A university group needs a four-wheeled outdoor rover platform to test navigation and wheel control on grass, sand, gravel and loose rock. The ground is uneven enough to lift a wheel, and lost grip spoils the measurements. The rover must set off in any direction without first turning its body, and turn on the spot. Two people carry it to the site in an estate car.

The group's own equipment goes aboard: a computer (130 x 74 x 38 mm), a gyro (89 x 58 x 33 mm) and a USB radio (28 x 76 x 116 mm). Test loads stand on top, and a small sensor may be fixed in front. An emergency stop must cut all driven motion, and only a deliberate restart may restore it.

| Target or limit | Value |
|---|---|
| Yearly volume | 2 |
| Length x width x height, set to drive ahead | at most 900 x 550 x 450 mm |
| Mass without payload | at most 20 kg |
| Payload on top | 3 kg |
| Speed | at least 0.35 m/s |
| Slope climbed with payload | 30° |
| Step met square on | 60 mm |
| Two diagonal wheels raised, all four still carrying | 200 mm |
| Clearance under the body | at least 200 mm |
| Change from driving ahead to driving sideways | within 2 s |
| Hard driving on one charge | at least 30 min |
| Creep on a 15° slope after a stop | at most 0.1 m/s |
| Knock on one wheel | 200 N against travel at the hub, or 150 N sideways at the ground |
| Surroundings | 0 to 40 °C, dust, showers |

---

**What the ground asks**

I size for the limits: 20 kg plus 3 kg weighs 226 N. That is 56 N per wheel, or 113 N when two diagonal wheels carry everything. A 30° slope pulls back with 226 x sin 30° = 113 N, or 28 N per tread.

The hardest case is the sideways knock. 150 N at the ground acts 290 mm below the pivot line and 290 mm ahead of it. It loads the pivot with 43.5 Nm in each of two planes, 61.5 Nm together.

**Keeping four wheels down, and pointing them**

| Choice | Taken | Alternative | Why it loses |
|---|---|---|---|
| Suspension | two rockers | four springs | ±100 mm of travel around 56 N allows at most 0.56 N/mm; raised wheels then carry 112 N and the others nothing |
| Holding the body level | mitre gears inside | link bar over the lid | the bar takes the payload's place |
| Steering | each wheel, ±90° | skid steering | cannot move sideways, and the slip spoils the measurements |
| Steering axis | through the tread | beside the wheel | 60 mm of offset turns a 200 N knock into 12 Nm; at 3.4 mm it is 0.7 Nm |
| Wheel | 200 mm | 300 mm | the slope then needs 28 x 0.15 = 4.2 Nm per wheel instead of 2.8 |

The wheelbase is 580 mm and the track 396 mm. Raising two diagonal wheels by 200 mm tilts each rocker by asin(200/580) = 20°. Rubber buffers stop them at 30°. Turning on the spot takes atan(580/396) = 56° of the 90° steering.

**A cross beam for the pivots**

Bearings set in the sheet walls would put the 61.5 Nm into 1.9 mm metal. Instead, two cross plates tie a central housing and two side carriers into one beam, dowelled on the bench. It holds all four pivot bearings. The beam is 1.2 mm shorter than the box is wide inside, so it drops in, and a shim fills the gap at each wall.

Each 15 mm half shaft is weakest at its clip groove, 12 mm across. Knock and wheel load together bend it there with 63 Nm, or 63,000/170 = about 370 MPa. A rocker on its stop adds 113 x 0.29 = 33 Nm of twist, which makes about 410 MPa in all. I therefore use 420 stainless, bought tempered to 800 MPa. It yields at about 600 MPa; the groove's notch under repeated knocks must still be worked out.

Three steel mitre gears, module 2 with 20 teeth, turn one rocker against the other, and the body takes their mean pitch. The side gears' keyways are ordered on a tooth gap, so that the body stands level.

**A leg that reaches into the wheel**

To bring the steering axis through the tread, a cranked leg goes round the wheel's inner edge and carries the gear motor on the wheel axis. The leg is 35 x 10 mm. Across its upper socket the knock gives 34,000/417 = about 82 MPa, where 6061 yields at about 275.

- **Steering bearing:** 150 x 0.287 = 43 Nm of tilt, against about 70 for the double-row 3202.
- **Steering shaft:** 42,000/331 = 127 MPa at its 15 mm journal, where 303 yields at about 200.
- **Shaft foot:** it flares to 24 mm. With 12 kN in its M8 screw it stays shut up to about 45 Nm, against 35.
- **Hub bearing:** knock and weight together give about 18 Nm, against about 40 for the double-row 3804.

Neither actuator carries the rover. A floating bronze dog takes the gearhead's torque to the hub, and an Oldham disc takes the servo's torque to the steering shaft.

**Torque at wheel and steering**

| Axis | Needed | Available |
|---|---|---|
| Wheel | 2.8 Nm on the 30° slope, shared evenly | 3.1 Nm at 1.9 A; 5.7 Nm at the 3.5 A limit |
| Steering, standing still | 0.8 x 113 N x 19 mm = 1.7 Nm on a 75 mm tread | 2.5 Nm; 3.5 Nm at its limit |

The gearhead allows 7.5 Nm for short periods, so the current limit protects it.

**Making two a year**

Dedicated tooling has no place at this volume, except drilling jigs and a mandrel for the drum.

| Pieces | Material | Process |
|---|---|---|
| Box | 5052 | laser, bend, weld, paint |
| Lid | 5052 | punch, paint |
| Lid frames, side and cross plates, shims, disc, tray, retainers | 5052 | laser; some then milled or drilled |
| Cradle, strap | 5052 | laser, bend |
| Housing, bridge, carriers, centre blocks, brackets, legs, lug | 6061 | mill |
| Beams | 6061 tube | saw, ream |
| Half shafts, idler stub | 420 stainless | turn, mill; shafts ground |
| Steering shafts, collars | 303 stainless | turn, mill |
| Hubs, hub plates | 7075 | turn, mill, anodise |
| Couplers | 6061 | turn, mill, hard anodise |
| Hub flanges | 6061 | turn |
| Control board | FR4 | etch, solder |
| Cable seals; gasket, battery pad | EPDM; foam | laser |
| Drive dogs; idler bush | phosphor bronze | mill; turn |
| Pivot sleeves | acetal | turn |
| Drums | 5052 | spin |
| Tail caps; filler rings | ASA; PETG | print |

Milled sockets keep a cutter's radius in their corners. Paired dowels get one round hole and one slot, so that small errors in pitch do not jam them. Spinning leaves the drum a round corner, which the filler ring makes good under the tread.

Bought parts include the gear motors, servos, treads, gears, bearings, battery, converter, switches and fasteners.

**Cables past moving joints**

Each motor cable hangs in a free loop 330 mm long, where full lock needs 285. From the beam to the body, 207 mm serves a swing that needs 196. Rubber seals grip the cables where they enter, and each corner ends in one ten-pole plug.

The converter gives 12 A, against 4 x 2.4 = 9.6 A with all servos at their limit. The stop button drops the relays that feed drives and servos, and they stay off until the start button is pressed.

**Assembly and service**

1. Weld and paint the box. Build the cross beam on the bench, lower it in, shim it and clamp the walls.
2. Fit half shafts, side gears and stop pins, then lower in the bridge with its idler.
3. Bond and pin the rockers and draw them onto the half shafts.
4. Build each leg with its motor and hub. Push it up into its bracket, then add collar, coupler and servo.
5. Fit the wheels, the electronics and the lid.

Board, gyro and converter lift out on one tray. The computer is screwed to the floor, the radio to the right wall, and a lug in front takes a small sensor. A wheel comes off with four screws and a nut.

**Check against the brief**

| Target | Verdict |
|---|---|
| Volume | met: little tooling beyond jigs and one mandrel |
| Size | met: 780 x 494 x 404 mm; with the wheels sideways it is 596 mm wide |
| Mass | met by estimate, about 17 kg; to be weighed |
| Payload | met: all loads above include it, centred on the lid |
| Speed | met: 39 rpm x 0.628 m = 0.41 m/s |
| Slope | open: the lower wheels carry more, and need 5.6 Nm if they pull alone, above the 3.1 Nm rating. Their share and the motors' heating must be worked out, or stronger motors fitted; grip and soft ground to be tested |
| Step | to be tested: 70 mm needs an estimated 5.3 Nm of the 5.7 |
| Diagonal wheels | met: 20° of 30° |
| Clearance | met: 225 mm under the floor's screw heads |
| Change to sideways | met: turning the wheels 90° at 60°/s takes 1.5 s |
| Running time | met: 10 Ah at about 14 A lasts 43 min with every actuator at its rating |
| Stop and restart | provided by the relay chain; to be tested |
| Creep | to be tested: estimated at 0.05 m/s |
| Knocks | shafts, leg and bearings hold a single sideways knock by the figures above; drum, joints and the knock against travel to be tested; steering can be pushed aside, which is open |
| Surroundings | dust and showers to be tested; heat open, as below |

I accept these weak spots, except where marked open:

- A 100 mm kerb met square on needs an estimated 6.5 Nm or more, and stops the rover.
- There is no holding brake. Without power, a resistor across each motor only slows it.
- The motor caps hang 81 mm above the ground, well below the body.
- A 200 N knock on the tread's inner edge, 41 mm from the steering axis, turns the leg with 8.2 Nm, past the servo's 3.5 Nm limit. Open: the servo's maker must confirm that its gears stand this, or a slip clutch goes in.
- The hub's stud is aluminium, so its nut is tightened to 10 Nm only.
- The motor drivers may reach about 100 °C on a 40 °C day. Open: the closed box's heat must be worked out for them, battery and computer, and a heat path to the wall added if needed.

design.py (build123d, millimetres) builds the pieces and their assembly, and ends with product, the parts list, where each made piece names the folder of its shop programs. Its other words: bodies: what moves as one, the first standing still; joins: how the copies of a body hold; joints: a tree, each at 0 in the pose drawn; stops: copies that meet at the end of a range; couples: gears, screws, belts and cables; rolls: how it runs on the floor; cables: drawn only; order: each copy with the way it comes from, and how far; show: about six seconds of the product at work; along: threaded on before the wire is fixed; carries: the load of its use; yearly: how many are made in a year; spec: the ratings, loads, sizes and flows of such a product; drives: what moves each axis; tools: tool points with their payload. Part 1 of 3:

FILE: design.py
"""Four-wheel-drive, four-wheel-steer rocker rover. x across, y along, z up; the lug is at the front (-y)."""

import math

from build123d import *


# ---------------------------------------------------------------- axes
WHEEL_D = 200
AXLE_Z = WHEEL_D / 2
TRACK = 396
WHEELBASE = 580
PIVOT_Z = 290
ROCKER_SWING = 30  # degrees each way
STEER_SWING = 90  # degrees each way from straight ahead
SIDES = (-1, 1)  # right, left
CORNERS = {"front right": (-1, -1), "front left": (1, -1), "rear right": (-1, 1), "rear left": (1, 1)}
STEERED = (5, 0, 0, 0)
ROLLED = (35, 0, 0, 0)

# ---------------------------------------------------------------- shop standards
SHEET, DRUM_SHEET, PLATE = 1.9, 2.28, 3.04  # stock thicknesses
BEND_R = SHEET
LEAD_IN = 0.5
PRESS = 0.01  # a double-row bearing, which has little play to lose, on its journal (k5) and in its seat (M7)
TIGHT = 0.02  # a seat under a single-row bearing or a dowel (N7)
SLIP = 0.04  # a spigot under its seat, an axle under its bush
PITCH = {3: 0.5, 4: 0.7, 5: 0.8, 6: 1.0, 8: 1.25}
CORE = {3: 2.5, 4: 3.3, 5: 4.2, 6: 5.0, 8: 6.8}
CLEAR = {3: 3.4, 4: 4.5, 5: 5.5, 6: 6.6, 8: 9.0}
SINK = {d: 2.24 * d for d in PITCH}  # ISO 10642 heads
RUN_OUT = 4  # pitches of core hole under a blind thread
DOWEL = 4
DOWEL_SLOT = (5, DOWEL + SLIP)  # for the second dowel of a pair: length, width
CLINCH_HOLE = {3: 4.2, 4: 5.4}
STEER_BEARING, HUB_BEARING = (15, 35, 15.9), (20, 32, 10)  # 3202 and 3804, which bear 70 and 40 Nm of tilt: bore, outside, width
WALL_BEARING, GEAR_BEARING = (15, 35, 11), (15, 32, 9)  # 6202-2RS and 6002
SHAFT_CLIP, STUB_CLIP = (12, 23, 1.3), (11.5, 15, 1)  # DIN 6799 and DIN 471: groove, outside, thickness
SHAFT_GROOVE_W, STUB_GROOVE_W = 1.35, 1.1
SHIM = (15, 21, 1.5)  # DIN 988; two behind each side gear, chosen in steps of 0.1 to set the backlash

# ---------------------------------------------------------------- body
BOX_W, BOX_L, BOX_H, BOX_Z = 264, 440, 129, 228
FLOOR_Z = BOX_Z + SHEET
WALL_X, WALL_Y = BOX_W / 2 - SHEET, BOX_L / 2 - SHEET  # inner faces
SEAM = 0.2  # corner gap of the box, closed by the weld
ARCH_W, ARCH_H, ARCH_Z = 31, 83, -2.5  # its middle from the pivot
SIDE_PLATE_W, SIDE_PLATE_Z = 76, (-54, 60)  # heights from the pivot
SIDE_SCREWS = [(y, z) for y in (-27, 27) for z in (-46, 2, 50)]
SIDE_HOLE = 4  # in the wall, which so takes its place from the differential
LID_W, LID_L, LID_Z = 258, 434, 357.5
DIMPLE_D, DIMPLE_H = 15, 2
LID_SCREWS = [(x, y) for x in (-103, 103) for y in (-193, 193)]
LID_HOLE, LID_HOLES = 3.5, [(x, y) for x in (-123, 123) for y in (-145, 145)] + [(0, 162)]
POST_SCREWS = [(0, -7.5), (0, 7.5)]
FRAME_BAND, FRAME_LOBE, FRAME_GAP = 11, 12, 82  # the differential goes in through the gap
FRAME_W, FRAME_L = 2 * WALL_X - SEAM, 2 * WALL_Y - SEAM
FRAME_Z = LID_Z - DIMPLE_H - PLATE
GASKET_BAND, GASKET_T = 10.5, 3  # squeezed to the dimples' depth; it covers the holes at the lid's edge
VENT_AT, VENT_D, VENT_T = LID_HOLES[-1], 12.7, 0.3  # a membrane under the open hole
LUG_X, LUG_Z = 64, 328
LUG_W, LUG_L, LUG_H, LUG_WEB, LUG_R = 19, 40, 48, 5, 28
LUG_HOLE, LUG_HOLES = 5, (11, 32)
LUG_SCREW, LUG_BACK_SCREW, LUG_BACK_DEPTH = 41, 16, 7.5  # under its top; the upper screw comes from inside
RADIO_Y, RADIO_Z, RADIO = -138, 289, (28, 76, 116)
RADIO_SCREWS, RADIO_PORT, RADIO_PORT_Z = (-35, 35), 12, 12
ANTENNA_L, ANTENNA_LEAN, ANTENNA_Z = 88, 12, 28

MODULE, TEETH, FACE_W, BACKLASH = 2, 20, 10, 0.12  # stock mitre gears
GEAR_BACK, GEAR_FRONT, GEAR_HUB, GEAR_SCREW = 37, 14, 34, 30  # from the apex
SHAFT_D = 15
KEY, KEY_L, KEY_SEAT, KEY_X = 5, 20, 3, 26  # DIN 6885 A
LIP = 1.5  # the shoulder behind a bearing's outer ring
CHEEK_IN = GEAR_BACK + 2 * SHIM[2] - LIP
CHEEK_OUT = CHEEK_IN + LIP + GEAR_BEARING[2]
HOUSING_W, HOUSING_BASE, HOUSING_R = 70, 10, 10
HOUSING_DROP = PIVOT_Z - FLOOR_Z
HOUSING_SCREWS = [(x, y) for x in (-20, 20) for y in (-20, 20)]
BRIDGE_T = 9
BRIDGE_X = (CHEEK_IN + CHEEK_OUT) / 2
BRIDGE_SCREWS = [(x, y) for x in (-BRIDGE_X, BRIDGE_X) for y in (-19, 19)]
BRIDGE_DOWELS = [(-BRIDGE_X, 8), (BRIDGE_X, -8)]
BRIDGE_THREAD, BRIDGE_DOWEL_DEPTH = 11, 8
STUB_D, STUB_HEAD, STUB_END, IDLER_PLAY = 12, 31, 10, 0.35
STUB_SCREWS, STUB_BORE, STUB_BORE_DEPTH, POST_THREAD = [(-10, 0), (10, 0)], 8, 11, 8
STUB_SEAT, STUB_TOP = CHEEK_IN + BRIDGE_T, LID_Z - PIVOT_Z
BUSH_FLANGE = 22
STOP_X, STOP_R, STOP_FLAT, STOP_FLAT_L = 58.5, 34, 5.5, 12
STOP_PIN, STOP_PIN_L, STOP_THREAD_L, STOP_HEAD = 10, 40, 13, (16, 7)  # ISO 7379 shoulder screw, M8
BUFFER_D, BUFFER_L = 16, 16
STOP_ANGLE = math.radians(ROCKER_SWING) + math.asin((STOP_PIN + BUFFER_D) / 2 / STOP_R)
BUFFERS = [(s * STOP_R * math.sin(STOP_ANGLE), STOP_R * math.cos(STOP_ANGLE)) for s in (1, -1)]
CARRIER_W, CARRIER_Z, CARRIER_LIP_HOLE = FRAME_GAP - 2 * SEAM, (-58, FRAME_Z + PLATE - PIVOT_Z), 30
CARRIER_T = WALL_BEARING[2] + LIP
WALL_SHIM = 0.61  # stock sheet, chosen from 0.3 to 0.91 to suit the bent and painted box
CARRIER_X = WALL_X - WALL_SHIM  # outer faces
CARRIER_STEP, CARRIER_STEP_R, CLIP_WAY = 22, 6, 24
CROSS_TOP, CROSS_SCREW_Z, CROSS_DOWEL_Z, CROSS_DEPTH = 15, (-37, -9), (-53, 9), 10  # heights from the pivot; depth of threads and dowel holes
CROSS_X, CROSS_L = CARRIER_X - CARRIER_T / 2, 2 * CARRIER_X - SEAM
CROSS_SCREWS = [(s * x, z) for s in SIDES for x in (BRIDGE_X, CROSS_X) for z in CROSS_SCREW_Z]
HOUSING_DOWELS = [(s * BRIDGE_X, CROSS_DOWEL_Z[0]) for s in SIDES]
CARRIER_DOWELS = [(s * CROSS_X, z) for s in SIDES for z in CROSS_DOWEL_Z]
CROSS_DOWEL_PAIRS = [HOUSING_DOWELS, CARRIER_DOWELS[:2], CARRIER_DOWELS[2:]]
CROSS_WINDOW, CROSS_WINDOW_AT = (54, 26, 8), (81, -36)  # for the corners' cables: width, height, radius
WINDOW_W, WINDOW_H, WINDOW_R, WINDOW_Z = 34, 24, 8, -32  # wider than the arch, so that the seal bears on the wall
SEAL_T, SEAL_OVER, SEAL_HOLES = 6, 0.5, (9, 5.4)  # the holes are a tenth under the cables, and grip them with about 60 N
HARNESS_WAY, LEAD_WAY = (6.5, 4.5), (4.5, -6.5)  # from the window's middle, to each side

# ---------------------------------------------------------------- rocker
BLOCK, BLOCK_L = 30, 50
BLOCK_IN = TRACK / 2 - BLOCK / 2
BEAM, BEAM_WALL, BEAM_R = 20.6, 2, 1  # 13/16 inch square tube
TENON, TENON_L, TENON_PIN, TENON_HOLE = 16.3, 28, 11, 4.2  # epoxy fills the play round the tenon and its pin
SQUARE_R = 2.5
PIVOT_SQUARE, PIVOT_SOCKET, PIVOT_THREAD = 12, 18, 16
SLEEVE_D, SLEEVE_NOSE, SLEEVE_NOSE_L = 24, 20, 3
SLEEVE_L = BLOCK_IN - CARRIER_X
SHAFT_IN, SHAFT_OUT = GEAR_FRONT + 0.5, BLOCK_IN + PIVOT_SOCKET
CLIP_X = CARRIER_X - WALL_BEARING[2] - SHAFT_CLIP[2]
HARNESS_CLIP, CLIP_HOLE = 56, 4.8  # from the beam's end

# ---------------------------------------------------------------- steering head
BRACKET_W, BRACKET_L, BRACKET_H, BRACKET_Z = 40, 90, 63, 279
BRACKET_WALL, BRACKET_FLOOR, BRACKET_NOSE, BRACKET_EDGE = 11, 19, 22, 3  # nose: from the steering axis to the outer face
BRACKET_BACK = BRACKET_L - BRACKET_NOSE
BRACKET_MID = BRACKET_L / 2 - BRACKET_NOSE
BEAM_L = WHEELBASE / 2 - BRACKET_BACK - BLOCK_L / 2
SEAT_RELIEF, SEAT_RELIEF_DEPTH, SEAT_LIP_HOLE = 29, STEER_BEARING[2] + 1, 21  # lip and retainer touch the outer ring only
RETAINER, RETAINER_THREAD = 38, 8
RETAINER_SCREWS = [(x, y) for x in (-15, 15) for y in (-15, 15)]
SERVO_W, SERVO_L, SERVO_UP, SERVO_DOWN, SERVO_EARS, SERVO_EAR_T = 30, 66, 46, 7, 86, 3.5
SERVO_SCREWS, SERVO_THREAD = [(x, BRACKET_MID + y) for x in (-8.5, 8.5) for y in (-39, 39)], 10
SERVO_Z, SERVO_LEAD_Z, SERVO_TOWER = BRACKET_Z + BRACKET_H, 39, 11
SPLINE_TEETH, SPLINE_D, SPLINE_ROOT, SPLINE_L = 15, 8, 7.2, 6  # quarter-scale servo spline
HORN_D, HORN_H, HORN_PINS = 20, 7.5, [(0, -7), (0, 7)]  # stock servo hub with two M3 threads
HORN_Z = SERVO_Z - SERVO_TOWER - 0.1 - HORN_H
KINGPIN_D, STEM_D, STEM_FLAT, STEM_TOP = 16, 10, 4, 312
FLARE_D, FLARE_EDGE, FLARE_H = 24, 1, 4  # the shaft's foot stays shut on the leg up to 46 Nm with 12 kN in the M8 screw; its blend is a cone
KINGPIN_SQUARE, KINGPIN_SOCKET, KINGPIN_THREAD, SHOULDER_D, SHOULDER_TAPER = 11, 5, 17, 20, 4.5
COLLAR_D, COLLAR_H, COLLAR_NOSE, COLLAR_NOSE_H, COLLAR_SCREWS = 21, 18, 19, 4, (7.5, 13.5)
COLLAR_Z = BRACKET_Z + STEER_BEARING[2]
TONGUE_W, TONGUE_H, COUPLER_SLOT, COUPLER_PLAY = 5.5, 3.3, (5.6, 3.4), 0.1  # slot: width and depth, for the tongue and for M3 heads
COUPLER_D, COUPLER_Z = HORN_D, COLLAR_Z + COLLAR_H + COUPLER_PLAY
COUPLER_H = HORN_Z - COUPLER_PLAY - COUPLER_Z

# ---------------------------------------------------------------- leg and wheel; u runs outboard from the steering axis
LEG_W, LEG_T = 35, 10
LEG_ROOT = 1.5  # the cutter's radius in the inside corners
LEG_TOP, LEG_TIP, LEG_BACK, LEG_ARM = 134, 16, -64, 20  # top and lower arm: above the axle
LEG_Z = AXLE_Z + LEG_TOP
FOOT_IN, FOOT_OUT, FOOT_DROP = 7, 15, 23  # set in to make room for the hub bearing
FOOT_RELIEF, FOOT_RELIEF_DEPTH, FOOT_BORE, FOOT_BORE_DEPTH, DRIVER_HOLE = 25, 2.5, 6.5, 4.5, 8
MOTOR_D, MOTOR_PILOT, MOTOR_PCD, MOTOR_SHAFT, MOTOR_FLAT, MOTOR_SHAFT_L = 32, 16, 26, 8, 3, 22  # 32 mm planetary gearhead face
GEARHEAD_L, MOTOR_L, ENCODER_L = 33, 58, 20
MOTOR_SCREWS = [(MOTOR_PCD / 2 * math.cos(a), MOTOR_PCD / 2 * math.sin(a)) for a in (math.radians(45 + 90 * k) for k in range(4))]
TAIL = FOOT_IN - GEARHEAD_L - MOTOR_L - ENCODER_L
CAP_W, CAP_L, CAP_NOSE, CAP_WALL, CAP_NECK, CAP_NECK_H = 38, 22, 10, 2.5, 18, 28
CAP_SCREWS = [(0, -10), (0, 10)]
CABLE_U = TAIL - CAP_WALL + CAP_NECK / 2
MOTOR_PLUG_D, MOTOR_PLUG_L, MOTOR_PLUG_NOSE = 13, 20, (9, 6)  # nose: its M9 x 0.5 locking thread and length
HUB_CARRIER_W, HUB_CARRIER_T, HUB_LIP_HOLE = 42, HUB_BEARING[2] + LIP, 29
HUB_CARRIER_SCREWS, HUB_CARRIER_DOWELS = [(17.5, 12), (-24.5, -12)], [(17.5, -12), (-24.5, 12)]  # x points down
HUB_CARRIER_L, HUB_CARRIER_X = FOOT_DROP + LEG_ARM + LEG_T, (FOOT_DROP - LEG_ARM - LEG_T) / 2
FOOT_THREAD, FOOT_DOWEL = 10, 8
WHEEL_OUT, WHEEL_IN = 36, -46
DISC_D, DISC_SEAM, DISC_SEAM_W, DISC_SEAM_DEPTH = 194, 176, 1.6, 0.5
DRUM_D, DRUM_R, RIM_D, RIM_R = 190, 12, 198, 2.5
DRUM_FACE = WHEEL_OUT - SHEET
HUB_FACE = DRUM_FACE - DRUM_SHEET
HUB_D, HUB_SPIGOT, HUB_PCD, HUB_END = 48, 16, 38, 49
HUB_HEAD, HUB_HEAD_T, HUB_SQUARE, HUB_SQUARE_R = 23.5, 2, 17, 5.5  # head and hub plate clamp the bearing's inner ring
HUB_SEAT = FOOT_OUT + HUB_BEARING[2]
HUB_BACK = HUB_SEAT + HUB_HEAD_T
DOG, DOG_L, DOG_FLOAT, DOG_CORNER = 12, 11, 0.1, 3.2  # floats in the hub by that much each way
DOG_U = FOOT_IN + MOTOR_SHAFT_L - LEAD_IN - DOG_L
FILLER_W, FILLER_GLUE = 8.5, 0.1  # the ring under the tread's outer edge
HUB_SCREWS = [(HUB_PCD / 2 * math.cos(a), HUB_PCD / 2 * math.sin(a)) for a in (math.radians(45 + 90 * k) for k in range(4))]
FLANGE_T = 3.5
TREAD_W, TREAD_BASE, TREAD_ROWS = 75, 2, 56
BLOCK_PITCH, BLOCK_GAP, BLOCK_ROOT, BLOCK_TOP = 30, 4, 7.5, 6  # tread blocks: along the axle, then round the wheel

# ---------------------------------------------------------------- electrics, all of it
TRAY_W, TRAY_Y, TRAY_NOTCH = 206, (-206, -44), (16, 29)  # the notches pass the lid frame's lobes
TRAY_POST, BOARD_POST = 8, 10
TRAY_Z = BOX_Z + TRAY_POST
TRAY_SCREWS = [(-30, -52), (30, -52), (-94, -160), (94, -160)]
BOARD_W, BOARD_L, BOARD_T, BOARD_Y = 200, 80, 1.6, -102
BOARD_Z = TRAY_Z + BOARD_POST
BOARD_SCREWS = [(-95, -35), (0, -35), (95, -35), (-95, 20), (0, 35), (95, 20), (-51, 35), (51, 35)]
CORNER_SOCKET, CORNER_SOCKET_X = (18.6, 10, 7.4), (-88, 88, -67, 67)  # Micro-Fit 3.0, 2 x 5, right angle
UPRIGHT = {  # length, width, height, place on the board
    "Supply": ((15.6, 8.2, 15), (70, -30)),  # XT60
    "Converter": ((8.5, 15.8, 11), (22, 27)),  # JST VH, 4 poles
    "Stop": ((7.4, 5.8, 7), (-22, 32)),  # JST XH, 2 poles
    "Start": ((9.9, 5.8, 7), (-11, 32)),  # JST XH, 3 poles
    "Link": ((12.4, 5.8, 7), (-37, 32)),  # JST XH, 4 poles
}
PLUG_L = 10
CORNER_PEGS = [(x + s * 3.85, BOARD_L / 2 - 4.7) for x in CORNER_SOCKET_X for s in SIDES]
SUPPLY_PINS, CONVERTER_PINS = [(s * 3.6, 0) for s in SIDES], [(-0.55, 3.96 * (n - 1.5)) for n in range(4)]
GYRO, GYRO_AT = (89, 58, 33), (-37, -175)
GYRO_SCREWS = [(x, y) for x in (-38, 38) for y in (-22, 22)]
CONVERTER, CONVERTER_AT = (64, 52, 24), (48, -175)
CONVERTER_SCREWS = [(-26, 0), (26, 0)]
COMPUTER, COMPUTER_AT = (130, 74, 38), (0, 162)
COMPUTER_SCREWS = [(x, y) for x in (-55, 55) for y in (-28, 28)]
BATTERY, BATTERY_Y = (151, 65, 94), 80
CRADLE_H, CRADLE_PLAY = 25, 0.5
BATTERY_Z, STRAP_Y = FLOOR_Z + SHEET, BATTERY_Y - 10  # the strap keeps 13 from the terminals
BATTERY_POLES = [(-62, 24), (62, 24)]  # minus, plus
STRAP_W, STRAP_FOOT, PAD_T, PAD_SQUEEZE = 30, 22, 10, 3
STRAP_X, STRAP_H = BATTERY[0] / 2 + 1.5, BATTERY[2] + PAD_T - PAD_SQUEEZE
STRAP_SCREWS = [(s * (STRAP_X + 14), 0) for s in (-1, 1)]
CRADLE_L, CRADLE_W = 2 * (STRAP_X + SHEET + STRAP_FOOT), BATTERY[1] + 2 * (CRADLE_PLAY + SHEET)
CRADLE_HOLES = [(x, STRAP_Y - BATTERY_Y) for x, _ in STRAP_SCREWS]
PANEL_Z, CHARGE_FUSE_Z = 315, 286
START_BUTTON_X, STOP_BUTTON_X, FUSE_X, SWITCH_X, JACK_X = -78, -40, 40, 92, 5
SWITCH_BLADE, SWITCH_DEPTH = 10, 32
START_BUTTON_HOLE, STOP_BUTTON_HOLE, FUSE_HOLE, JACK_HOLE, SWITCH_HOLE = 16.2, 22.5, 12.7, 8.2, (30, 22)
HARNESS_D, LEAD_D = 10, 6

FROM_TOP = (Align.CENTER, Align.CENTER, Align.MAX)
ON_BASE = (Align.CENTER, Align.CENTER, Align.MIN)


# ================================================================ features
def face(origin, normal, x_dir=None):
    """A working plane on a face, with its normal out of the metal."""
    return Plane(origin, x_dir=x_dir or ((0, 1, 0) if normal[0] else (1, 0, 0)), z_dir=normal)


def holes(plane, points, d, depth, mouth=0):
    """Holes into the plane, at (x, y) of that plane; mouth: the diameter of a 90 degree countersink."""
    with Locations(plane), Locations(*points):
        Cylinder(d / 2, depth, align=FROM_TOP, mode=Mode.SUBTRACT)
        if mouth:
            Cone(d / 2, mouth / 2, (mouth - d) / 2, align=FROM_TOP, mode=Mode.SUBTRACT)


def tapped(plane, points, d, depth):
    """Blind threads, with their core hole below."""
    holes(plane, points, d, depth)
    holes(plane, points, CORE[d], depth + RUN_OUT * PITCH[d])


def dowel_holes(plane, pair, depth):
    """A round hole for the first dowel, and for the second a slot that points at it."""
    first, second = pair
    holes(plane, [first], DOWEL, depth)
    with BuildSketch(plane) as slot:
        with Locations(second):
            SlotOverall(*DOWEL_SLOT, rotation=math.degrees(math.atan2(first[1] - second[1], first[0] - second[0])))
    extrude(slot.sketch, amount=-depth, mode=Mode.SUBTRACT)


def seat(plane, bearing, under):
    """A bearing's seat at the plane's origin, with a lead-in."""
    holes(plane, [(0, 0)], bearing[1] - under, bearing[2], bearing[1] + 2 * LEAD_IN)


def shifted(points, at):
    return [(x + at[0], y + at[1]) for x, y in points]


def half_section(points):
    """The (radius, z) outline of a turned piece."""
    with BuildSketch(Plane.XZ) as section:
        Polygon(*points, align=None)
    return section.sketch


def ring_section(bore, outside, z0, z1, edge=0):
    a, b = bore / 2, outside / 2
    if not edge:
        return [(a, z0), (b, z0), (b, z1), (a, z1)]
    return [(a, z0 + edge), (a + edge, z0), (b - edge, z0), (b, z0 + edge), (b, z1 - edge), (b - edge, z1), (a + edge, z1), (a, z1 - edge)]


def spline_outline(play=0):
    radii = (SPLINE_D / 2 - play, SPLINE_ROOT / 2 - play)
    return [(radii[k % 2] * math.cos(k * math.pi / SPLINE_TEETH), radii[k % 2] * math.sin(k * math.pi / SPLINE_TEETH)) for k in range(2 * SPLINE_TEETH)]


def tenon(plane):
    """The square spigot that a beam is bonded and pinned to."""
    with BuildPart() as spigot:
        with Locations(plane):
            Box(TENON, TENON, TENON_L, align=ON_BASE)
        chamfer(spigot.faces().sort_by(Axis(plane.origin, plane.z_dir))[-1].edges(), LEAD_IN)
    return spigot.part


def drive_square(plane, size, length, r=SQUARE_R):
    """What is milled off a shaft's end to leave a driving square."""
    with BuildPart() as waste:
        with BuildSketch(plane):
            Circle(size)
            RectangleRounded(size - SLIP, size - SLIP, r, mode=Mode.SUBTRACT)
        extrude(amount=-length)
    return waste.part


# ================================================================ body
def box_holes():
    """The box's round holes, by wall: (diameter, first coordinate, second coordinate)."""
    floor = [(CLEAR[5], *p) for p in HOUSING_SCREWS] + [(CLINCH_HOLE[3], *p) for p in TRAY_SCREWS]
    floor += [(CLEAR[4], *p) for p in shifted(COMPUTER_SCREWS, COMPUTER_AT)] + [(CLINCH_HOLE[4], *p) for p in shifted(STRAP_SCREWS, (0, STRAP_Y))]
    left = [(SIDE_HOLE, y, PIVOT_Z + z) for y, z in SIDE_SCREWS]
    right = left + [(CLEAR[3], RADIO_Y, RADIO_Z + z) for z in RADIO_SCREWS] + [(RADIO_PORT + 1, RADIO_Y, RADIO_Z + RADIO_PORT_Z)]
    front = [(CLEAR[4], LUG_X, LUG_Z - z) for z in (LUG_SCREW, LUG_BACK_SCREW)]
    rear = [(STOP_BUTTON_HOLE, STOP_BUTTON_X, PANEL_Z), (FUSE_HOLE, FUSE_X, PANEL_Z), (FUSE_HOLE, FUSE_X, CHARGE_FUSE_Z), (JACK_HOLE, JACK_X, PANEL_Z)]
    rear += [(START_BUTTON_HOLE, START_BUTTON_X, PANEL_Z)]
    return {"floor": floor, "left": left, "right": right, "front": front, "rear": rear}


def channel(plane, width, length):
    """A floor with two walls bent up from it."""
    with BuildPart() as part:
        with BuildSketch(plane) as section:
            with Locations((0, BOX_Z + BOX_H)):
                RectangleRounded(width, 2 * BOX_H, BEND_R + SHEET)
                RectangleRounded(width - 2 * SHEET, 2 * (BOX_H - SHEET), BEND_R, mode=Mode.SUBTRACT)
                Rectangle(2 * width, 2 * BOX_H, align=(Align.CENTER, Align.MIN), mode=Mode.SUBTRACT)
        extrude(amount=length / 2, both=True)
    return part.part


def make_box():
    """One blank; the end walls lap the side walls' edges, and the four seams, with the bend reliefs under them, are TIG welded shut and dressed."""
    corner = BEND_R + SHEET
    cut = box_holes()
    with BuildPart() as box:
        add(channel(Plane.XZ, BOX_W, BOX_L - 2 * corner))
        add(channel(Plane.YZ, BOX_L, BOX_W - 2 * corner))
        with Locations(*[(s * (WALL_X + SHEET / 2), 0, BOX_Z + corner) for s in SIDES]):
            Box(SHEET, 2 * (WALL_Y - SEAM), BOX_H - corner, align=ON_BASE)
        with Locations(*[(0, s * (WALL_Y + SHEET / 2), BOX_Z + corner) for s in SIDES]):
            Box(BOX_W, SHEET, BOX_H - corner, align=ON_BASE)
        with BuildSketch(Plane.YZ):
            with Locations((0, PIVOT_Z + ARCH_Z)):
                SlotOverall(ARCH_H, ARCH_W, rotation=90)
        extrude(amount=BOX_W, both=True, mode=Mode.SUBTRACT)
        walls = {"floor": Plane.XY.offset(FLOOR_Z), "left": Plane.YZ.offset(BOX_W / 2), "right": Plane.YZ.offset(-WALL_X), "front": Plane.XZ.offset(BOX_L / 2), "rear": Plane.XZ.offset(-WALL_Y)}
        for wall, plane in walls.items():
            for d, a, b in cut[wall]:
                holes(plane, [(a, b)], d, SHEET)
        with Locations(walls["rear"]), Locations((SWITCH_X, PANEL_Z)):
            Box(*SWITCH_HOLE, SHEET, align=FROM_TOP, mode=Mode.SUBTRACT)
    return box.part


def frame_outline():
    with BuildSketch() as outline:
        RectangleRounded(FRAME_W, FRAME_L, 2)
        with BuildSketch(mode=Mode.SUBTRACT) as opening:
            Rectangle(FRAME_W - 2 * FRAME_BAND, FRAME_L - 2 * FRAME_BAND)
            for x, y in LID_SCREWS:
                with Locations((x + math.copysign(20 - FRAME_LOBE, x), y + math.copysign(20 - FRAME_LOBE, y))):
                    Rectangle(40, 40, mode=Mode.SUBTRACT)
            fillet(opening.vertices(), 5)
        with Locations(*LID_SCREWS):
            Circle(CLINCH_HOLE[4] / 2, mode=Mode.SUBTRACT)
        split(bisect_by=Plane.XZ.offset(FRAME_GAP / 2))
    return outline.sketch


def make_lid_frame():
    """One at each end stiffens the box's rim and takes the lid's screws; the side carriers fill the gaps between them"""
    with BuildPart() as frame:
        extrude(frame_outline(), PLATE)
    return frame.part


def make_gasket():
    with BuildPart() as gasket:
        with BuildSketch():
            RectangleRounded(FRAME_W - 0.5, FRAME_L - 0.5, 2)
            RectangleRounded(FRAME_W - 2 * GASKET_BAND, FRAME_L - 2 * GASKET_BAND, 4, mode=Mode.SUBTRACT)
        extrude(amount=GASKET_T)
    return gasket.part


def make_lid():
    r = DIMPLE_D / 2
    with BuildPart() as lid:
        Box(LID_W, LID_L, SHEET, align=ON_BASE)
        with Locations(*LID_SCREWS):
            Cone(r, r + DIMPLE_H, DIMPLE_H, align=FROM_TOP)
        with Locations(Plane.XY.offset(SHEET)), Locations(*LID_SCREWS):
            Cone(r, r + DIMPLE_H, DIMPLE_H, align=FROM_TOP, mode=Mode.SUBTRACT)
        top = Plane.XY.offset(SHEET)
        holes(top, LID_SCREWS, CLEAR[4], SHEET + DIMPLE_H)
        holes(top, LID_HOLES + POST_SCREWS, LID_HOLE, SHEET)
    return lid.part


def make_side_plate():
    """Frames the arch, and clamps the wall against the side carrier. y is up, the pivot at the origin."""
    low, high = SIDE_PLATE_Z
    with BuildPart() as plate:
        with BuildSketch():
            with Locations((0, (low + high) / 2)):
                RectangleRounded(SIDE_PLATE_W, high - low, 2)
            with Locations((0, ARCH_Z)):
                SlotOverall(ARCH_H, ARCH_W, rotation=90, mode=Mode.SUBTRACT)
        extrude(amount=PLATE)
        holes(Plane.XY.offset(PLATE), SIDE_SCREWS, CLEAR[3], PLATE, SINK[3])
    return plate.part


def make_lug():
    """A sensor bracket on the front wall: x away from the wall, y up from its top, z across."""
    with BuildPart() as lug:
        with BuildSketch() as side:
            Polygon((0, 0), (0, -LUG_H), (LUG_WEB, -LUG_H), (LUG_WEB, -LUG_WEB), (LUG_L, -LUG_WEB), (LUG_L, 0), align=None)
            fillet(side.vertices().sort_by_distance((LUG_WEB, -LUG_WEB, 0))[0], LUG_R)
        extrude(amount=LUG_W / 2, both=True)
        holes(face((0, 0, 0), (0, 1, 0)), [(x, 0) for x in LUG_HOLES], LUG_HOLE, LUG_H)
        back = face((0, 0, 0), (-1, 0, 0))
        holes(back, [(-LUG_SCREW, 0)], CLEAR[4], LUG_WEB)
        holes(back, [(-LUG_BACK_SCREW, 0)], 4, LUG_BACK_DEPTH)
        holes(back, [(-LUG_BACK_SCREW, 0)], CORE[4], LUG_L)
    return lug.part


# ================================================================ differential
def cross_holes(plane, screws, dowels):
    """Threads and dowel holes in a face that a cross plate lies on."""
    tapped(plane, screws, 4, CROSS_DEPTH)
    holes(plane, dowels, DOWEL - TIGHT, CROSS_DEPTH)


def make_side_carrier():
    """Holds the outer pivot bearing behind the wall; the harnesses pass through its window. y is up, z = 0 lies on the wall shim."""
    low, high = CARRIER_Z
    with BuildPart() as carrier:
        with BuildSketch():
            with Locations((0, (low + high) / 2)):
                Rectangle(CARRIER_W, high - low)
            with Locations(*[(s * (HOUSING_W + CARRIER_W) / 2, CARRIER_STEP) for s in SIDES]):  # rebates for the cross plates
                RectangleRounded(CARRIER_W, high - low, CARRIER_STEP_R, align=(Align.CENTER, Align.MAX), mode=Mode.SUBTRACT)
            with Locations((0, WINDOW_Z)):
                RectangleRounded(WINDOW_W, WINDOW_H, WINDOW_R, mode=Mode.SUBTRACT)
        extrude(amount=-CARRIER_T)
        seat(Plane.XY, WALL_BEARING, TIGHT)
        holes(Plane.XY, [(0, 0)], CARRIER_LIP_HOLE, CARRIER_T)
        with Locations((0, 0, -CARRIER_T)):  # the shaft's clip comes down this way
            Box(CLIP_WAY, high, LIP, align=(Align.CENTER, Align.MIN, Align.MIN), mode=Mode.SUBTRACT)
        holes(Plane.XY, SIDE_SCREWS, 3, CARRIER_T)
        for s in SIDES:
            cross_holes(face((s * HOUSING_W / 2, 0, -CARRIER_T / 2), (s, 0, 0)), [(z, 0) for z in CROSS_SCREW_Z], [(z, 0) for z in CROSS_DOWEL_Z])
    return carrier.part


def make_wall_shim():
    """Fills the play that lets the cross beam down between the walls. y is up, the pivot at the origin."""
    low, high = CARRIER_Z
    with BuildPart() as shim:
        with BuildSketch():
            with Locations((0, (low + high) / 2)):
                RectangleRounded(CARRIER_W, high - low, 1)
            with Locations((0, ARCH_Z)):
                SlotOverall(ARCH_H, ARCH_W, rotation=90, mode=Mode.SUBTRACT)
        extrude(amount=WALL_SHIM)
        holes(Plane.XY.offset(WALL_SHIM), SIDE_SCREWS, SIDE_HOLE, WALL_SHIM)
    return shim.part


def make_cross_plate():
    """Two of these tie the housing to the side carriers, so that all four pivot bearings stand in one beam. y is up from the pivot."""
    low = CARRIER_Z[0]
    with BuildPart() as plate:
        with BuildSketch():
            with Locations((0, (low + CROSS_TOP) / 2)):
                RectangleRounded(CROSS_L, CROSS_TOP - low, 3)
            with Locations(*[(s * CROSS_WINDOW_AT[0], CROSS_WINDOW_AT[1]) for s in SIDES]):
                RectangleRounded(*CROSS_WINDOW, mode=Mode.SUBTRACT)
        extrude(amount=PLATE)
        holes(Plane.XY.offset(PLATE), CROSS_SCREWS, CLEAR[4], PLATE)
        for pair in CROSS_DOWEL_PAIRS:
            dowel_holes(Plane.XY.offset(PLATE), pair, PLATE)
    return plate.part


def make_cable_seal():
    """Squeezed into the carrier's window, it grips the cables and passes their pull to the wall. A knife slit from its edge to each hole lets the cable in"""
    with BuildPart() as seal:
        with BuildSketch():
            RectangleRounded(WINDOW_W + 2 * SEAL_OVER, WINDOW_H + 2 * SEAL_OVER, WINDOW_R + SEAL_OVER)
            for d, (x, y) in zip(SEAL_HOLES, (HARNESS_WAY, LEAD_WAY)):
                with Locations((-x, y), (x, y)):
                    Circle(d / 2, mode=Mode.SUBTRACT)
        extrude(amount=SEAL_T)
    return seal.part


def make_housing():
    """A U between the cross plates; each cheek holds an inner pivot bearing between a lip and a retainer. The gears' apex is the origin."""
    with BuildPart() as housing:
        with BuildSketch(Plane.XZ):
            with Locations((0, -HOUSING_DROP)):
                Rectangle(2 * CHEEK_OUT, HOUSING_DROP + CHEEK_IN, align=(Align.CENTER, Align.MIN))
            with Locations((0, HOUSING_BASE - HOUSING_DROP)):
                RectangleRounded(2 * CHEEK_IN, 2 * HOUSING_DROP, HOUSING_R, align=(Align.CENTER, Align.MIN), mode=Mode.SUBTRACT)
        extrude(amount=HOUSING_W / 2, both=True)
        for s in SIDES:
            cheek = Plane((s * CHEEK_OUT, 0, 0), x_dir=(0, s, 0), z_dir=(s, 0, 0))
            seat(cheek, GEAR_BEARING, TIGHT)
            holes(cheek, [(0, 0)], SEAT_RELIEF, CHEEK_OUT - CHEEK_IN)
            holes(cheek, RETAINER_SCREWS, 3, CHEEK_OUT - CHEEK_IN)
            holes(cheek, BUFFERS, 6, CHEEK_OUT - CHEEK_IN)
            cross_holes(face((0, s * HOUSING_W / 2, 0), (0, s, 0), (-s, 0, 0)), [(a * BRIDGE_X, z) for a in SIDES for z in CROSS_SCREW_Z], HOUSING_DOWELS)
        top = Plane.XY.offset(CHEEK_IN)
        tapped(top, BRIDGE_SCREWS, 4, BRIDGE_THREAD)
        holes(top, BRIDGE_DOWELS, DOWEL - TIGHT, BRIDGE_DOWEL_DEPTH)
        holes(Plane.XY.offset(HOUSING_BASE - HOUSING_DROP), HOUSING_SCREWS, 5, HOUSING_BASE)
    return housing.part


def make_bridge():
    """Closes the housing and carries the idler's stub."""
    with BuildPart() as bridge:
        with BuildSketch():
            RectangleRounded(2 * CHEEK_OUT, HOUSING_W, 3)
        extrude(amount=-BRIDGE_T)
        holes(Plane.XY, [(0, 0)], STUB_D, BRIDGE_T, STUB_D + 2 * LEAD_IN)
        holes(Plane.XY, BRIDGE_SCREWS, CLEAR[4], BRIDGE_T)
        dowel_holes(Plane.XY, BRIDGE_DOWELS, BRIDGE_T)
        holes(Plane.XY, STUB_SCREWS, 4, BRIDGE_T)
    return bridge.part


def grooved(r, z, clip, width):
    """The outline's points at a clip's groove that begins at z."""
    return [(r, z), (clip[0] / 2, z), (clip[0] / 2, z + width), (r, z + width)]


STUB_GROOVE = GEAR_FRONT - STUB_CLIP[2] - IDLER_PLAY


def stub_outline():
    r, head, c = (STUB_D - SLIP) / 2, STUB_HEAD / 2, LEAD_IN
    outline = [(0, STUB_END), (r - c, STUB_END), (r, STUB_END + c), *grooved(r, STUB_GROOVE, STUB_CLIP, STUB_GROOVE_W), (r, STUB_SEAT)]
    outline += [(head - c, STUB_SEAT), (head, STUB_SEAT + c), (head, STUB_TOP - c), (head - c, STUB_TOP), (0, STUB_TOP)]
    return outline


def make_stub():
    """The idler's axle; its head props the middle of the lid."""
    with BuildPart() as stub:
        revolve(half_section(stub_outline()), Axis.Z)
        top = Plane.XY.offset(STUB_TOP)
        holes(top, STUB_SCREWS, CLEAR[4], STUB_TOP - STUB_SEAT)
        holes(top, STUB_SCREWS, STUB_BORE, STUB_BORE_DEPTH)
        tapped(top, POST_SCREWS, 3, POST_THREAD)
    return stub.part


BUSH_D = SHAFT_D - SLIP


def bush_outline():
    r, bore, c = BUSH_D / 2, STUB_D / 2, 0.3
    outline = [(bore, GEAR_FRONT), (r - c, GEAR_FRONT), (r, GEAR_FRONT + c), (r, GEAR_BACK), (BUSH_FLANGE / 2, GEAR_BACK)]
    outline += [(BUSH_FLANGE / 2, CHEEK_IN - 0.05), (bore + c, CHEEK_IN - 0.05), (bore, CHEEK_IN - 0.05 - c)]
    return outline


def make_bush():
    with BuildPart() as bush:
        revolve(half_section(bush_outline()), Axis.Z)
    return bush.part


def tooth_gap(z):
    """The section of one tooth gap at z from the apex: an involute on the back cone, carried along rays from the apex."""
    cos45, pitch_r = math.sqrt(0.5), MODULE * TEETH / 2
    back_r = pitch_r / cos45
    base_r = back_r * math.cos(math.radians(20))
    involute = lambda r: math.tan(math.acos(min(base_r / r, 1))) - math.acos(min(base_r / r, 1))

    def point(r, side):
        turn = side * ((math.pi * MODULE / 2 + BACKLASH / 2) / (2 * back_r) + involute(r) - involute(back_r)) / cos45
        reach = r * cos45 * z / (2 * pitch_r - r * cos45)
        return Vector(reach * math.cos(turn), reach * math.sin(turn), z)

    radii = [base_r + (back_r + 1.3 * MODULE - base_r) * (k / 5) ** 1.5 for k in range(6)]
    flanks = [[point(r, side) for r in radii] for side in (1, -1)]
    roots = [point(back_r - 1.25 * MODULE, side) for side in (1, -1)]
    with BuildLine() as outline:
        for flank in flanks:
            Spline(*flank)
        Polyline(flanks[0][0], *roots, flanks[1][0])
        Line(flanks[0][-1], flanks[1][-1])
    return Face(outline.wire())


def make_mitre_gear(keyed):
    """Stock mitre gear about z, its apex at the origin. The keyway is ordered on the middle of a tooth gap, toward +x, so that the body stands level."""
    cos45, pitch_r = math.sqrt(0.5), MODULE * TEETH / 2
    toe = 1 - FACE_W * cos45 / pitch_r
    tip = (pitch_r + MODULE * cos45, pitch_r - MODULE * cos45)
    heel = (GEAR_HUB / 2, 2 * pitch_r - GEAR_HUB / 2)
    bore, c = SHAFT_D / 2, LEAD_IN
    with BuildPart() as gear:
        outline = [(bore, GEAR_FRONT), (2 * pitch_r * toe - GEAR_FRONT, GEAR_FRONT), (tip[0] * toe, tip[1] * toe), tip, heel]
        outline += [(heel[0], GEAR_BACK - c), (heel[0] - c, GEAR_BACK), (bore + c, GEAR_BACK), (bore, GEAR_BACK - c)]
        revolve(half_section(outline), Axis.Z)
        gap = loft([tooth_gap(10), tooth_gap(heel[1] - 0.2)], ruled=True, mode=Mode.PRIVATE)
        with PolarLocations(0, TEETH):
            add(gap, mode=Mode.SUBTRACT)
        if keyed:
            Box(bore - KEY_SEAT + KEY + 0.3, KEY, GEAR_BACK, align=(Align.MIN, Align.CENTER, Align.MIN), mode=Mode.SUBTRACT)
            holes(face((heel[0], 0, GEAR_SCREW), (1, 0, 0)), [(0, 0)], 5, heel[0])
    return gear.part


def half_shaft_outline():
    r, c = SHAFT_D / 2, LEAD_IN
    outline = [(0, SHAFT_IN), (r - c, SHAFT_IN), (r, SHAFT_IN + c), *grooved(r, CLIP_X - 0.05, SHAFT_CLIP, SHAFT_GROOVE_W)]
    outline += [(r, SHAFT_OUT - c), (r - c, SHAFT_OUT), (0, SHAFT_OUT)]
    return outline


def make_half_shaft():
    """Along z from the gears' apex; keyway and stop pin toward +x."""
    r = SHAFT_D / 2
    with BuildPart() as shaft:
        revolve(half_section(half_shaft_outline()), Axis.Z)
        end = Plane.XY.offset(SHAFT_OUT)
        add(drive_square(end, PIVOT_SQUARE, PIVOT_SOCKET + 0.5), mode=Mode.SUBTRACT)
        tapped(end, [(0, 0)], 8, PIVOT_THREAD)
        with BuildSketch(face((r, 0, KEY_X - KEY_L / 2), (1, 0, 0), (0, 0, 1))):  # the keyway is open to the end
            SlotOverall(2 * KEY_L, KEY)
        extrude(amount=-KEY_SEAT, mode=Mode.SUBTRACT)
        with Locations((STOP_FLAT, 0, STOP_X)):
            Box(r, SHAFT_D, STOP_FLAT_L, align=(Align.MIN, Align.CENTER, Align.CENTER), mode=Mode.SUBTRACT)
        holes(face((r, 0, STOP_X), (1, 0, 0)), [(0, 0)], 8, SHAFT_D)
    return shaft.part


# ================================================================ rocker
SLEEVE_BORE = 15.2


def sleeve_outline():
    bore, r, c = SLEEVE_BORE / 2, SLEEVE_D / 2, LEAD_IN
    return [(bore + c, 0), (SLEEVE_NOSE / 2, 0), (SLEEVE_NOSE / 2, SLEEVE_NOSE_L), (r, SLEEVE_NOSE_L), (r, SLEEVE_L), (bore, SLEEVE_L), (bore, c)]


def make_sleeve():
    """Holds the wall bearing's inner ring against the shaft's clip, and passes inward thrust to it."""
    with BuildPart() as sleeve:
        revolve(half_section(sleeve_outline()), Axis.Z)
    return sleeve.part


def make_centre_block():
    """x outboard, y along the rocker."""
    with BuildPart() as block:
        Box(BLOCK, BLOCK_L, BLOCK)
        for s in SIDES:
            add(tenon(face((0, s * BLOCK_L / 2, 0), (0, s, 0))))
        with BuildSketch(face((-BLOCK / 2, 0, 0), (-1, 0, 0))):
            RectangleRounded(PIVOT_SQUARE, PIVOT_SQUARE, SQUARE_R)
        extrude(amount=-PIVOT_SOCKET, mode=Mode.SUBTRACT)
        chamfer(block.faces().sort_by(Axis.X)[0].inner_wires()[0].edges(), LEAD_IN)
        holes(face((BLOCK / 2, 0, 0), (1, 0, 0)), [(0, 0)], CLEAR[8], BLOCK - PIVOT_SOCKET, SINK[8])
        holes(Plane.XY.offset(TENON / 2), [(0, s * (BLOCK_L / 2 + TENON_PIN)) for s in SIDES], TENON_HOLE, TENON)
    return block.part


BEAM_PINS = [(0, s * (BEAM_L / 2 - TENON_PIN)) for s in SIDES]
BEAM_CLIPS = [(s * (BEAM_L / 2 - HARNESS_CLIP), 0) for s in SIDES]


def make_beam():
    """Along y; the clips' holes face inboard (-x)."""
    with BuildPart() as beam:
        with BuildSketch(Plane.XZ):
            RectangleRounded(BEAM, BEAM, BEAM_R)
            Rectangle(BEAM - 2 * BEAM_WALL, BEAM - 2 * BEAM_WALL, mode=Mode.SUBTRACT)
        extrude(amount=BEAM_L / 2, both=True)
        holes(Plane.XY.offset(BEAM / 2), BEAM_PINS, DOWEL - TIGHT, BEAM)
        holes(face((-BEAM / 2, 0, 0), (-1, 0, 0)), BEAM_CLIPS, CLIP_HOLE, BEAM_WALL)
    return beam.part


# ================================================================ steering head
def make_bracket():
    """The steering axis is z, +y points to the pivot. The bearing goes in from below."""
    beam_z = PIVOT_Z - BRACKET_Z
    with BuildPart() as bracket:
        with Locations((0, BRACKET_MID, 0)):
            Box(BRACKET_W, BRACKET_L, BRACKET_H, align=ON_BASE)
        fillet(bracket.edges().filter_by(Axis.X).group_by(Axis.Z)[-1], BRACKET_EDGE)
        with Locations((0, BRACKET_MID, BRACKET_FLOOR)):
            Box(BRACKET_W, BRACKET_L - 2 * BRACKET_WALL, BRACKET_H, align=ON_BASE, mode=Mode.SUBTRACT)
        add(tenon(face((0, BRACKET_BACK, beam_z), (0, 1, 0))))
        under = face((0, 0, 0), (0, 0, -1))
        seat(under, STEER_BEARING, PRESS)
        holes(under, [(0, 0)], SEAT_RELIEF, SEAT_RELIEF_DEPTH)
        holes(under, [(0, 0)], SEAT_LIP_HOLE, BRACKET_FLOOR)
        tapped(under, RETAINER_SCREWS, 3, RETAINER_THREAD)
        tapped(Plane.XY.offset(BRACKET_H), SERVO_SCREWS, 4, SERVO_THREAD)
        holes(Plane.XY.offset(beam_z + TENON / 2), [(0, BRACKET_BACK + TENON_PIN)], TENON_HOLE, TENON)
    return bracket.part


def make_retainer():
    """On a bearing's outer ring, under each bracket and on the housing's cheeks"""
    with BuildPart() as retainer:
        with BuildSketch():
            RectangleRounded(RETAINER, RETAINER, 4)
            Circle(SEAT_RELIEF / 2, mode=Mode.SUBTRACT)
            with Locations(*RETAINER_SCREWS):
                Circle(CLEAR[3] / 2, mode=Mode.SUBTRACT)
        extrude(amount=SHEET)
    return retainer.part


KINGPIN_FOOT = 0.5 - KINGPIN_SOCKET
KINGPIN_SHOULDER, KINGPIN_STEP, KINGPIN_TOP = BRACKET_Z - LEG_Z, COLLAR_Z - LEG_Z - 0.3, STEM_TOP - LEG_Z
KINGPIN_FLAT_Z = KINGPIN_STEP + COLLAR_NOSE_H
JOURNAL_D = STEER_BEARING[0] + PRESS


def steering_shaft_outline():
    r, journal, stem, c = KINGPIN_D / 2, JOURNAL_D / 2, (STEM_D - SLIP) / 2, LEAD_IN
    shoulder, under = SHOULDER_D / 2, KINGPIN_SHOULDER - SHEET
    outline = [(0, KINGPIN_FOOT), (r, KINGPIN_FOOT), (r, 0), (FLARE_D / 2, 0), (FLARE_D / 2, FLARE_EDGE), (r, FLARE_H)]
    outline += [(r, under - SHOULDER_TAPER), (shoulder, under), (shoulder, KINGPIN_SHOULDER), (journal, KINGPIN_SHOULDER)]
    outline += [(journal, KINGPIN_STEP - c), (journal - c, KINGPIN_STEP), (stem, KINGPIN_STEP), (stem, KINGPIN_TOP - c), (stem - c, KINGPIN_TOP), (0, KINGPIN_TOP)]
    return outline


def make_steering_shaft():
    """z = 0 stands on the leg; the shoulder carries the rover; the flat faces +x."""
    with BuildPart() as shaft:
        revolve(half_section(steering_shaft_outline()), Axis.Z)
        foot = face((0, 0, KINGPIN_FOOT), (0, 0, -1))
        add(drive_square(foot, KINGPIN_SQUARE, -KINGPIN_FOOT), mode=Mode.SUBTRACT)
        tapped(foot, [(0, 0)], 8, KINGPIN_THREAD)
        with Locations((STEM_FLAT, 0, KINGPIN_FLAT_Z)):
            Box(STEM_D, STEM_D, KINGPIN_TOP, align=(Align.MIN, Align.CENTER, Align.MIN), mode=Mode.SUBTRACT)
    return shaft.part


def collar_outline():
    bore, r, c, top = STEM_D / 2, COLLAR_D / 2, LEAD_IN, COLLAR_H + TONGUE_H
    return [(bore + c, 0), (COLLAR_NOSE / 2, 0), (COLLAR_NOSE / 2, COLLAR_NOSE_H), (r, COLLAR_NOSE_H), (r, top), (bore, top), (bore, c)]


def make_collar():
    """Set screws hold it on the shaft's flat. It keeps the shaft in when the wheel hangs free, and its tongue, along x, takes the servo's torque."""
    r = COLLAR_D / 2
    with BuildPart() as collar:
        revolve(half_section(collar_outline()), Axis.Z)
        with Locations(*[(0, s * (TONGUE_W + r) / 2, COLLAR_H) for s in SIDES]):
            Box(2 * COLLAR_D, r, TONGUE_H, align=ON_BASE, mode=Mode.SUBTRACT)
        holes(face((r, 0, 0), (1, 0, 0)), [(0, z) for z in COLLAR_SCREWS], 4, r)
    return collar.part


def coupler_outline():
    r, c = COUPLER_D / 2, LEAD_IN
    return [(0, 0), (r - c, 0), (r, c), (r, COUPLER_H - c), (r - c, COUPLER_H), (0, COUPLER_H)]


def make_coupler():
    """The greased disc of an Oldham coupling: it slides on the collar's tongue below and on the horn's pins above, so the servo takes torque only."""
    wide, deep = COUPLER_SLOT
    with BuildPart() as coupler:
        revolve(half_section(coupler_outline()), Axis.Z)
        Box(2 * COUPLER_D, wide, deep, align=ON_BASE, mode=Mode.SUBTRACT)
        with Locations((0, 0, COUPLER_H)):
            Box(wide, 2 * COUPLER_D, deep, align=FROM_TOP, mode=Mode.SUBTRACT)
    return coupler.part


def make_horn():
    with BuildPart() as horn:
        revolve(half_section(ring_section(3.2, HORN_D, 0, HORN_H, 0.3)), Axis.Z)
        with BuildSketch(Plane.XY.offset(HORN_H)):
            Polygon(*spline_outline(), align=None)
        extrude(amount=-SPLINE_L, mode=Mode.SUBTRACT)
        holes(Plane.XY.offset(HORN_H), HORN_PINS, 3, HORN_H)
    return horn.part

def make_servo():
    """Quarter-scale servo, output down on the z axis; z = 0 is the face of its ears."""
    with BuildPart() as servo:
        with Locations((0, BRACKET_MID, -SERVO_DOWN)):
            Box(SERVO_W, SERVO_L, SERVO_UP + SERVO_DOWN, align=ON_BASE)
        fillet(servo.edges().filter_by(Axis.Z), 2.5)
        chamfer(servo.faces().sort_by(Axis.Z)[-1].edges() + servo.faces().sort_by(Axis.Z)[0].edges(), 1.5)
        with BuildSketch(Plane.XY.offset(7), Plane.XY.offset(SERVO_UP - 10)):  # seams of the three-part case
            with Locations((0, BRACKET_MID)):
                Rectangle(SERVO_W + 2, SERVO_L + 2)
                RectangleRounded(SERVO_W - 0.6, SERVO_L - 0.6, 2.2, mode=Mode.SUBTRACT)
        extrude(amount=0.4, mode=Mode.SUBTRACT)
        with BuildSketch():
            with Locations((0, BRACKET_MID)):
                RectangleRounded(SERVO_W - 1, SERVO_EARS, 2)
        extrude(amount=SERVO_EAR_T)
        with BuildSketch(Plane.YZ):  # a rib on each ear
            with Locations((BRACKET_MID, SERVO_EAR_T)):
                Trapezoid(SERVO_EARS - 2, 3, 18, align=(Align.CENTER, Align.MIN))
        extrude(amount=1, both=True)
        Cylinder(9, SERVO_TOWER, align=FROM_TOP)
        with Locations((0, BRACKET_MID - SERVO_L / 2, SERVO_LEAD_Z)):  # the lead's grommet
            Box(9, 5, 7)
        holes(Plane.XY.offset(SERVO_EAR_T), SERVO_SCREWS, CLEAR[4], SERVO_EAR_T)
        holes(Plane.XY.offset(SERVO_UP), [(x, BRACKET_MID + y) for x in (-10.5, 10.5) for y in (-28.5, 28.5)], 4, 2)
        holes(face((0, 0, -SERVO_TOWER), (0, 0, -1)), [(0, 0)], 6.06, 12)
        holes(Plane.XY.offset(4.1), [(0, 0)], 15, 5.2)  # room of the output gear
    return servo.part


SPLINE_END = -SERVO_TOWER - 0.1 - SPLINE_L


def make_servo_output():
    with BuildPart() as output:
        with BuildSketch(Plane.XY.offset(-SERVO_TOWER - 0.1)):
            Polygon(*spline_outline(SLIP / 2), align=None)
        extrude(amount=-SPLINE_L)
        with Locations((0, 0, -SERVO_TOWER - 0.1)):
            Cylinder(3, 12, align=ON_BASE)
        with Locations((0, 0, 4)):
            Cylinder(7.2, 5, align=FROM_TOP)
        holes(face((0, 0, SPLINE_END), (0, 0, -1)), [(0, 0)], 3, SPLINE_L)
    return output.part


# ================================================================ leg and wheel
def make_leg():
    """x outboard, z up from the axle. The lower arm reaches into the drum, and the gearhead is screwed to its foot."""
    under, upright, arm_top = LEG_TOP - LEG_T, LEG_BACK + LEG_T, LEG_ARM + LEG_T
    with BuildPart() as leg:
        with BuildSketch(Plane.XZ) as side:
            Polygon((LEG_TIP, LEG_TOP), (LEG_BACK, LEG_TOP), (LEG_BACK, LEG_ARM), (FOOT_IN, LEG_ARM), (FOOT_IN, -FOOT_DROP), (FOOT_OUT, -FOOT_DROP),
                    (FOOT_OUT, arm_top), (upright, arm_top), (upright, under), (LEG_TIP, under), align=None)
            fillet([side.vertices().sort_by_distance((x, z, 0))[0] for x, z in ((upright, under), (upright, arm_top), (FOOT_IN, LEG_ARM))], LEG_ROOT)
        extrude(amount=LEG_W / 2, both=True)
        top = Plane.XY.offset(LEG_TOP)
        with BuildSketch(top):
            RectangleRounded(KINGPIN_SQUARE, KINGPIN_SQUARE, SQUARE_R)
        extrude(amount=-KINGPIN_SOCKET, mode=Mode.SUBTRACT)
        chamfer(leg.faces().sort_by(Axis.Z)[-1].inner_wires()[0].edges(), 0.3)
        holes(top, [(0, 0)], CLEAR[8], LEG_T)
        holes(Plane.XY.offset(arm_top), [(0, 0)], DRIVER_HOLE, LEG_T)
        foot = face((FOOT_OUT, 0, 0), (1, 0, 0), (0, 0, -1))
        holes(foot, [(0, 0)], MOTOR_PILOT, FOOT_OUT - FOOT_IN)
        holes(foot, [(0, 0)], FOOT_RELIEF, FOOT_RELIEF_DEPTH)
        holes(foot, MOTOR_SCREWS, CLEAR[3], FOOT_OUT - FOOT_IN)
        holes(foot, MOTOR_SCREWS, FOOT_BORE, FOOT_BORE_DEPTH)
        tapped(foot, HUB_CARRIER_SCREWS, 4, FOOT_THREAD)
        holes(foot, HUB_CARRIER_DOWELS, DOWEL - TIGHT, FOOT_DOWEL)
    return leg.part


def make_hub_carrier():
    """Shuts the hub bearing in against the leg's foot"""
    with BuildPart() as carrier:
        with BuildSketch():
            with Locations((HUB_CARRIER_X, 0)):
                RectangleRounded(HUB_CARRIER_L, HUB_CARRIER_W, 3)
        extrude(amount=HUB_CARRIER_T)
        seat(face((0, 0, 0), (0, 0, -1)), HUB_BEARING, PRESS)
        top = Plane.XY.offset(HUB_CARRIER_T)
        holes(top, [(0, 0)], HUB_LIP_HOLE, HUB_CARRIER_T)
        holes(top, HUB_CARRIER_SCREWS, CLEAR[4], HUB_CARRIER_T, SINK[4])
        dowel_holes(top, HUB_CARRIER_DOWELS, HUB_CARRIER_T)
    return carrier.part


HUB_NOSE, HUB_STEP = FOOT_OUT - HUB_HEAD_T, WHEEL_OUT - 0.2
HUB_SQUARE_U = (HUB_SEAT - 0.3, HUB_FACE - 0.3)  # each shoulder stops short, so that the nut clamps the stack
HUB_JOURNAL, HUB_RELIEF, HUB_RELIEF_L = HUB_BEARING[0] + PRESS, 6.2, 2.65
HUB_SOCKET, HUB_SOCKET_DEPTH = DOG + 2 * DOG_FLOAT, FOOT_IN + MOTOR_SHAFT_L + 0.5 - HUB_NOSE


def hub_outline():
    head, journal, spigot, c = HUB_HEAD / 2, HUB_JOURNAL / 2, (HUB_SPIGOT - 0.1) / 2, LEAD_IN
    end = HUB_SQUARE_U[1]
    outline = [(0, HUB_NOSE), (head, HUB_NOSE), (head, FOOT_OUT), (journal, FOOT_OUT), (journal, end - c), (journal - c, end), (spigot, end), (spigot, HUB_STEP - c), (spigot - c, HUB_STEP)]
    outline += [(HUB_RELIEF / 2, HUB_STEP), (HUB_RELIEF / 2, HUB_STEP + HUB_RELIEF_L), (4, HUB_STEP + HUB_RELIEF_L), (4, HUB_END - 1), (3, HUB_END), (0, HUB_END)]
    return outline


def make_hub():
    """Along z = u. Its head lies behind the bearing and keeps the wheel on; the dog drives its socket, and its square drives the hub plate."""
    start, end = HUB_SQUARE_U
    with BuildPart() as hub:
        revolve(half_section(hub_outline()), Axis.Z)
        add(drive_square(Plane.XY.offset(end), HUB_SQUARE, end - start, HUB_SQUARE_R), mode=Mode.SUBTRACT)
        with BuildSketch(Plane.XY.offset(HUB_NOSE)):
            RectangleRounded(HUB_SOCKET, HUB_SOCKET, SQUARE_R)
        extrude(amount=HUB_SOCKET_DEPTH, mode=Mode.SUBTRACT)
        chamfer(hub.faces().sort_by(Axis.Z)[0].inner_wires()[0].edges(), LEAD_IN)
    return hub.part


def hub_plate_outline():
    boss, r = HUB_HEAD / 2, HUB_D / 2
    return [(0, HUB_SEAT), (boss, HUB_SEAT), (boss, HUB_BACK), (r, HUB_BACK), (r, HUB_FACE), (0, HUB_FACE)]


def make_hub_plate():
    """Along z = u. It backs the drum and takes the wheel's screws"""
    with BuildPart() as plate:
        revolve(half_section(hub_plate_outline()), Axis.Z)
        with BuildSketch():
            RectangleRounded(HUB_SQUARE, HUB_SQUARE, HUB_SQUARE_R)
        extrude(amount=HUB_FACE, mode=Mode.SUBTRACT)
        chamfer(plate.faces().sort_by(Axis.Z)[0].inner_wires()[0].edges(), 0.3)
        holes(Plane.XY.offset(HUB_FACE), HUB_SCREWS, 3, HUB_FACE - HUB_BACK)
    return plate.part


DOG_BORE, DOG_FLAT = MOTOR_SHAFT + 0.02, MOTOR_FLAT + SLIP
DOG_CORNERS = [(DOG_FLAT - DOG_CORNER / 2, s * math.sqrt((DOG_BORE / 2) ** 2 - DOG_FLAT**2)) for s in SIDES]


def make_dog():
    """Sits on the flat of the gearhead's shaft and floats, greased, in the hub's socket, so that the gearhead takes torque only"""
    with BuildPart() as dog:
        with BuildSketch():
            RectangleRounded(DOG, DOG, SQUARE_R)
        extrude(amount=DOG_L)
        chamfer(dog.faces().sort_by(Axis.Z)[-1].edges(), LEAD_IN)
        with BuildSketch():
            Circle(DOG_BORE / 2)
            with Locations((DOG_FLAT, 0)):
                Rectangle(DOG_BORE, DOG_BORE, align=(Align.MIN, Align.CENTER), mode=Mode.SUBTRACT)
            with Locations(*DOG_CORNERS):  # room for the cutter
                Circle(DOG_CORNER / 2)
        extrude(amount=DOG_L, mode=Mode.SUBTRACT)
    return dog.part


def make_drum():
    """A spun pot with a turned-out rim; z runs inboard from its closed face."""
    r, depth, t = DRUM_D / 2, DRUM_FACE - WHEEL_IN, DRUM_SHEET
    with BuildPart() as drum:
        with BuildSketch(Plane.XZ) as wall:
            Polygon((HUB_SPIGOT / 2, 0), (r, 0), (r, depth - t), (RIM_D / 2, depth - t), (RIM_D / 2, depth), (r - t, depth), (r - t, t), (HUB_SPIGOT / 2, t), align=None)
            for corner, radius in (((r, 0), DRUM_R + t), ((r - t, t), DRUM_R), ((r, depth - t), RIM_R), ((r - t, depth), RIM_R + t)):
                fillet(wall.vertices().sort_by_distance((*corner, 0))[0], radius)
        revolve(axis=Axis.Z)
        holes(Plane.XY.offset(t), HUB_SCREWS, CLEAR[3], t)
    return drum.part
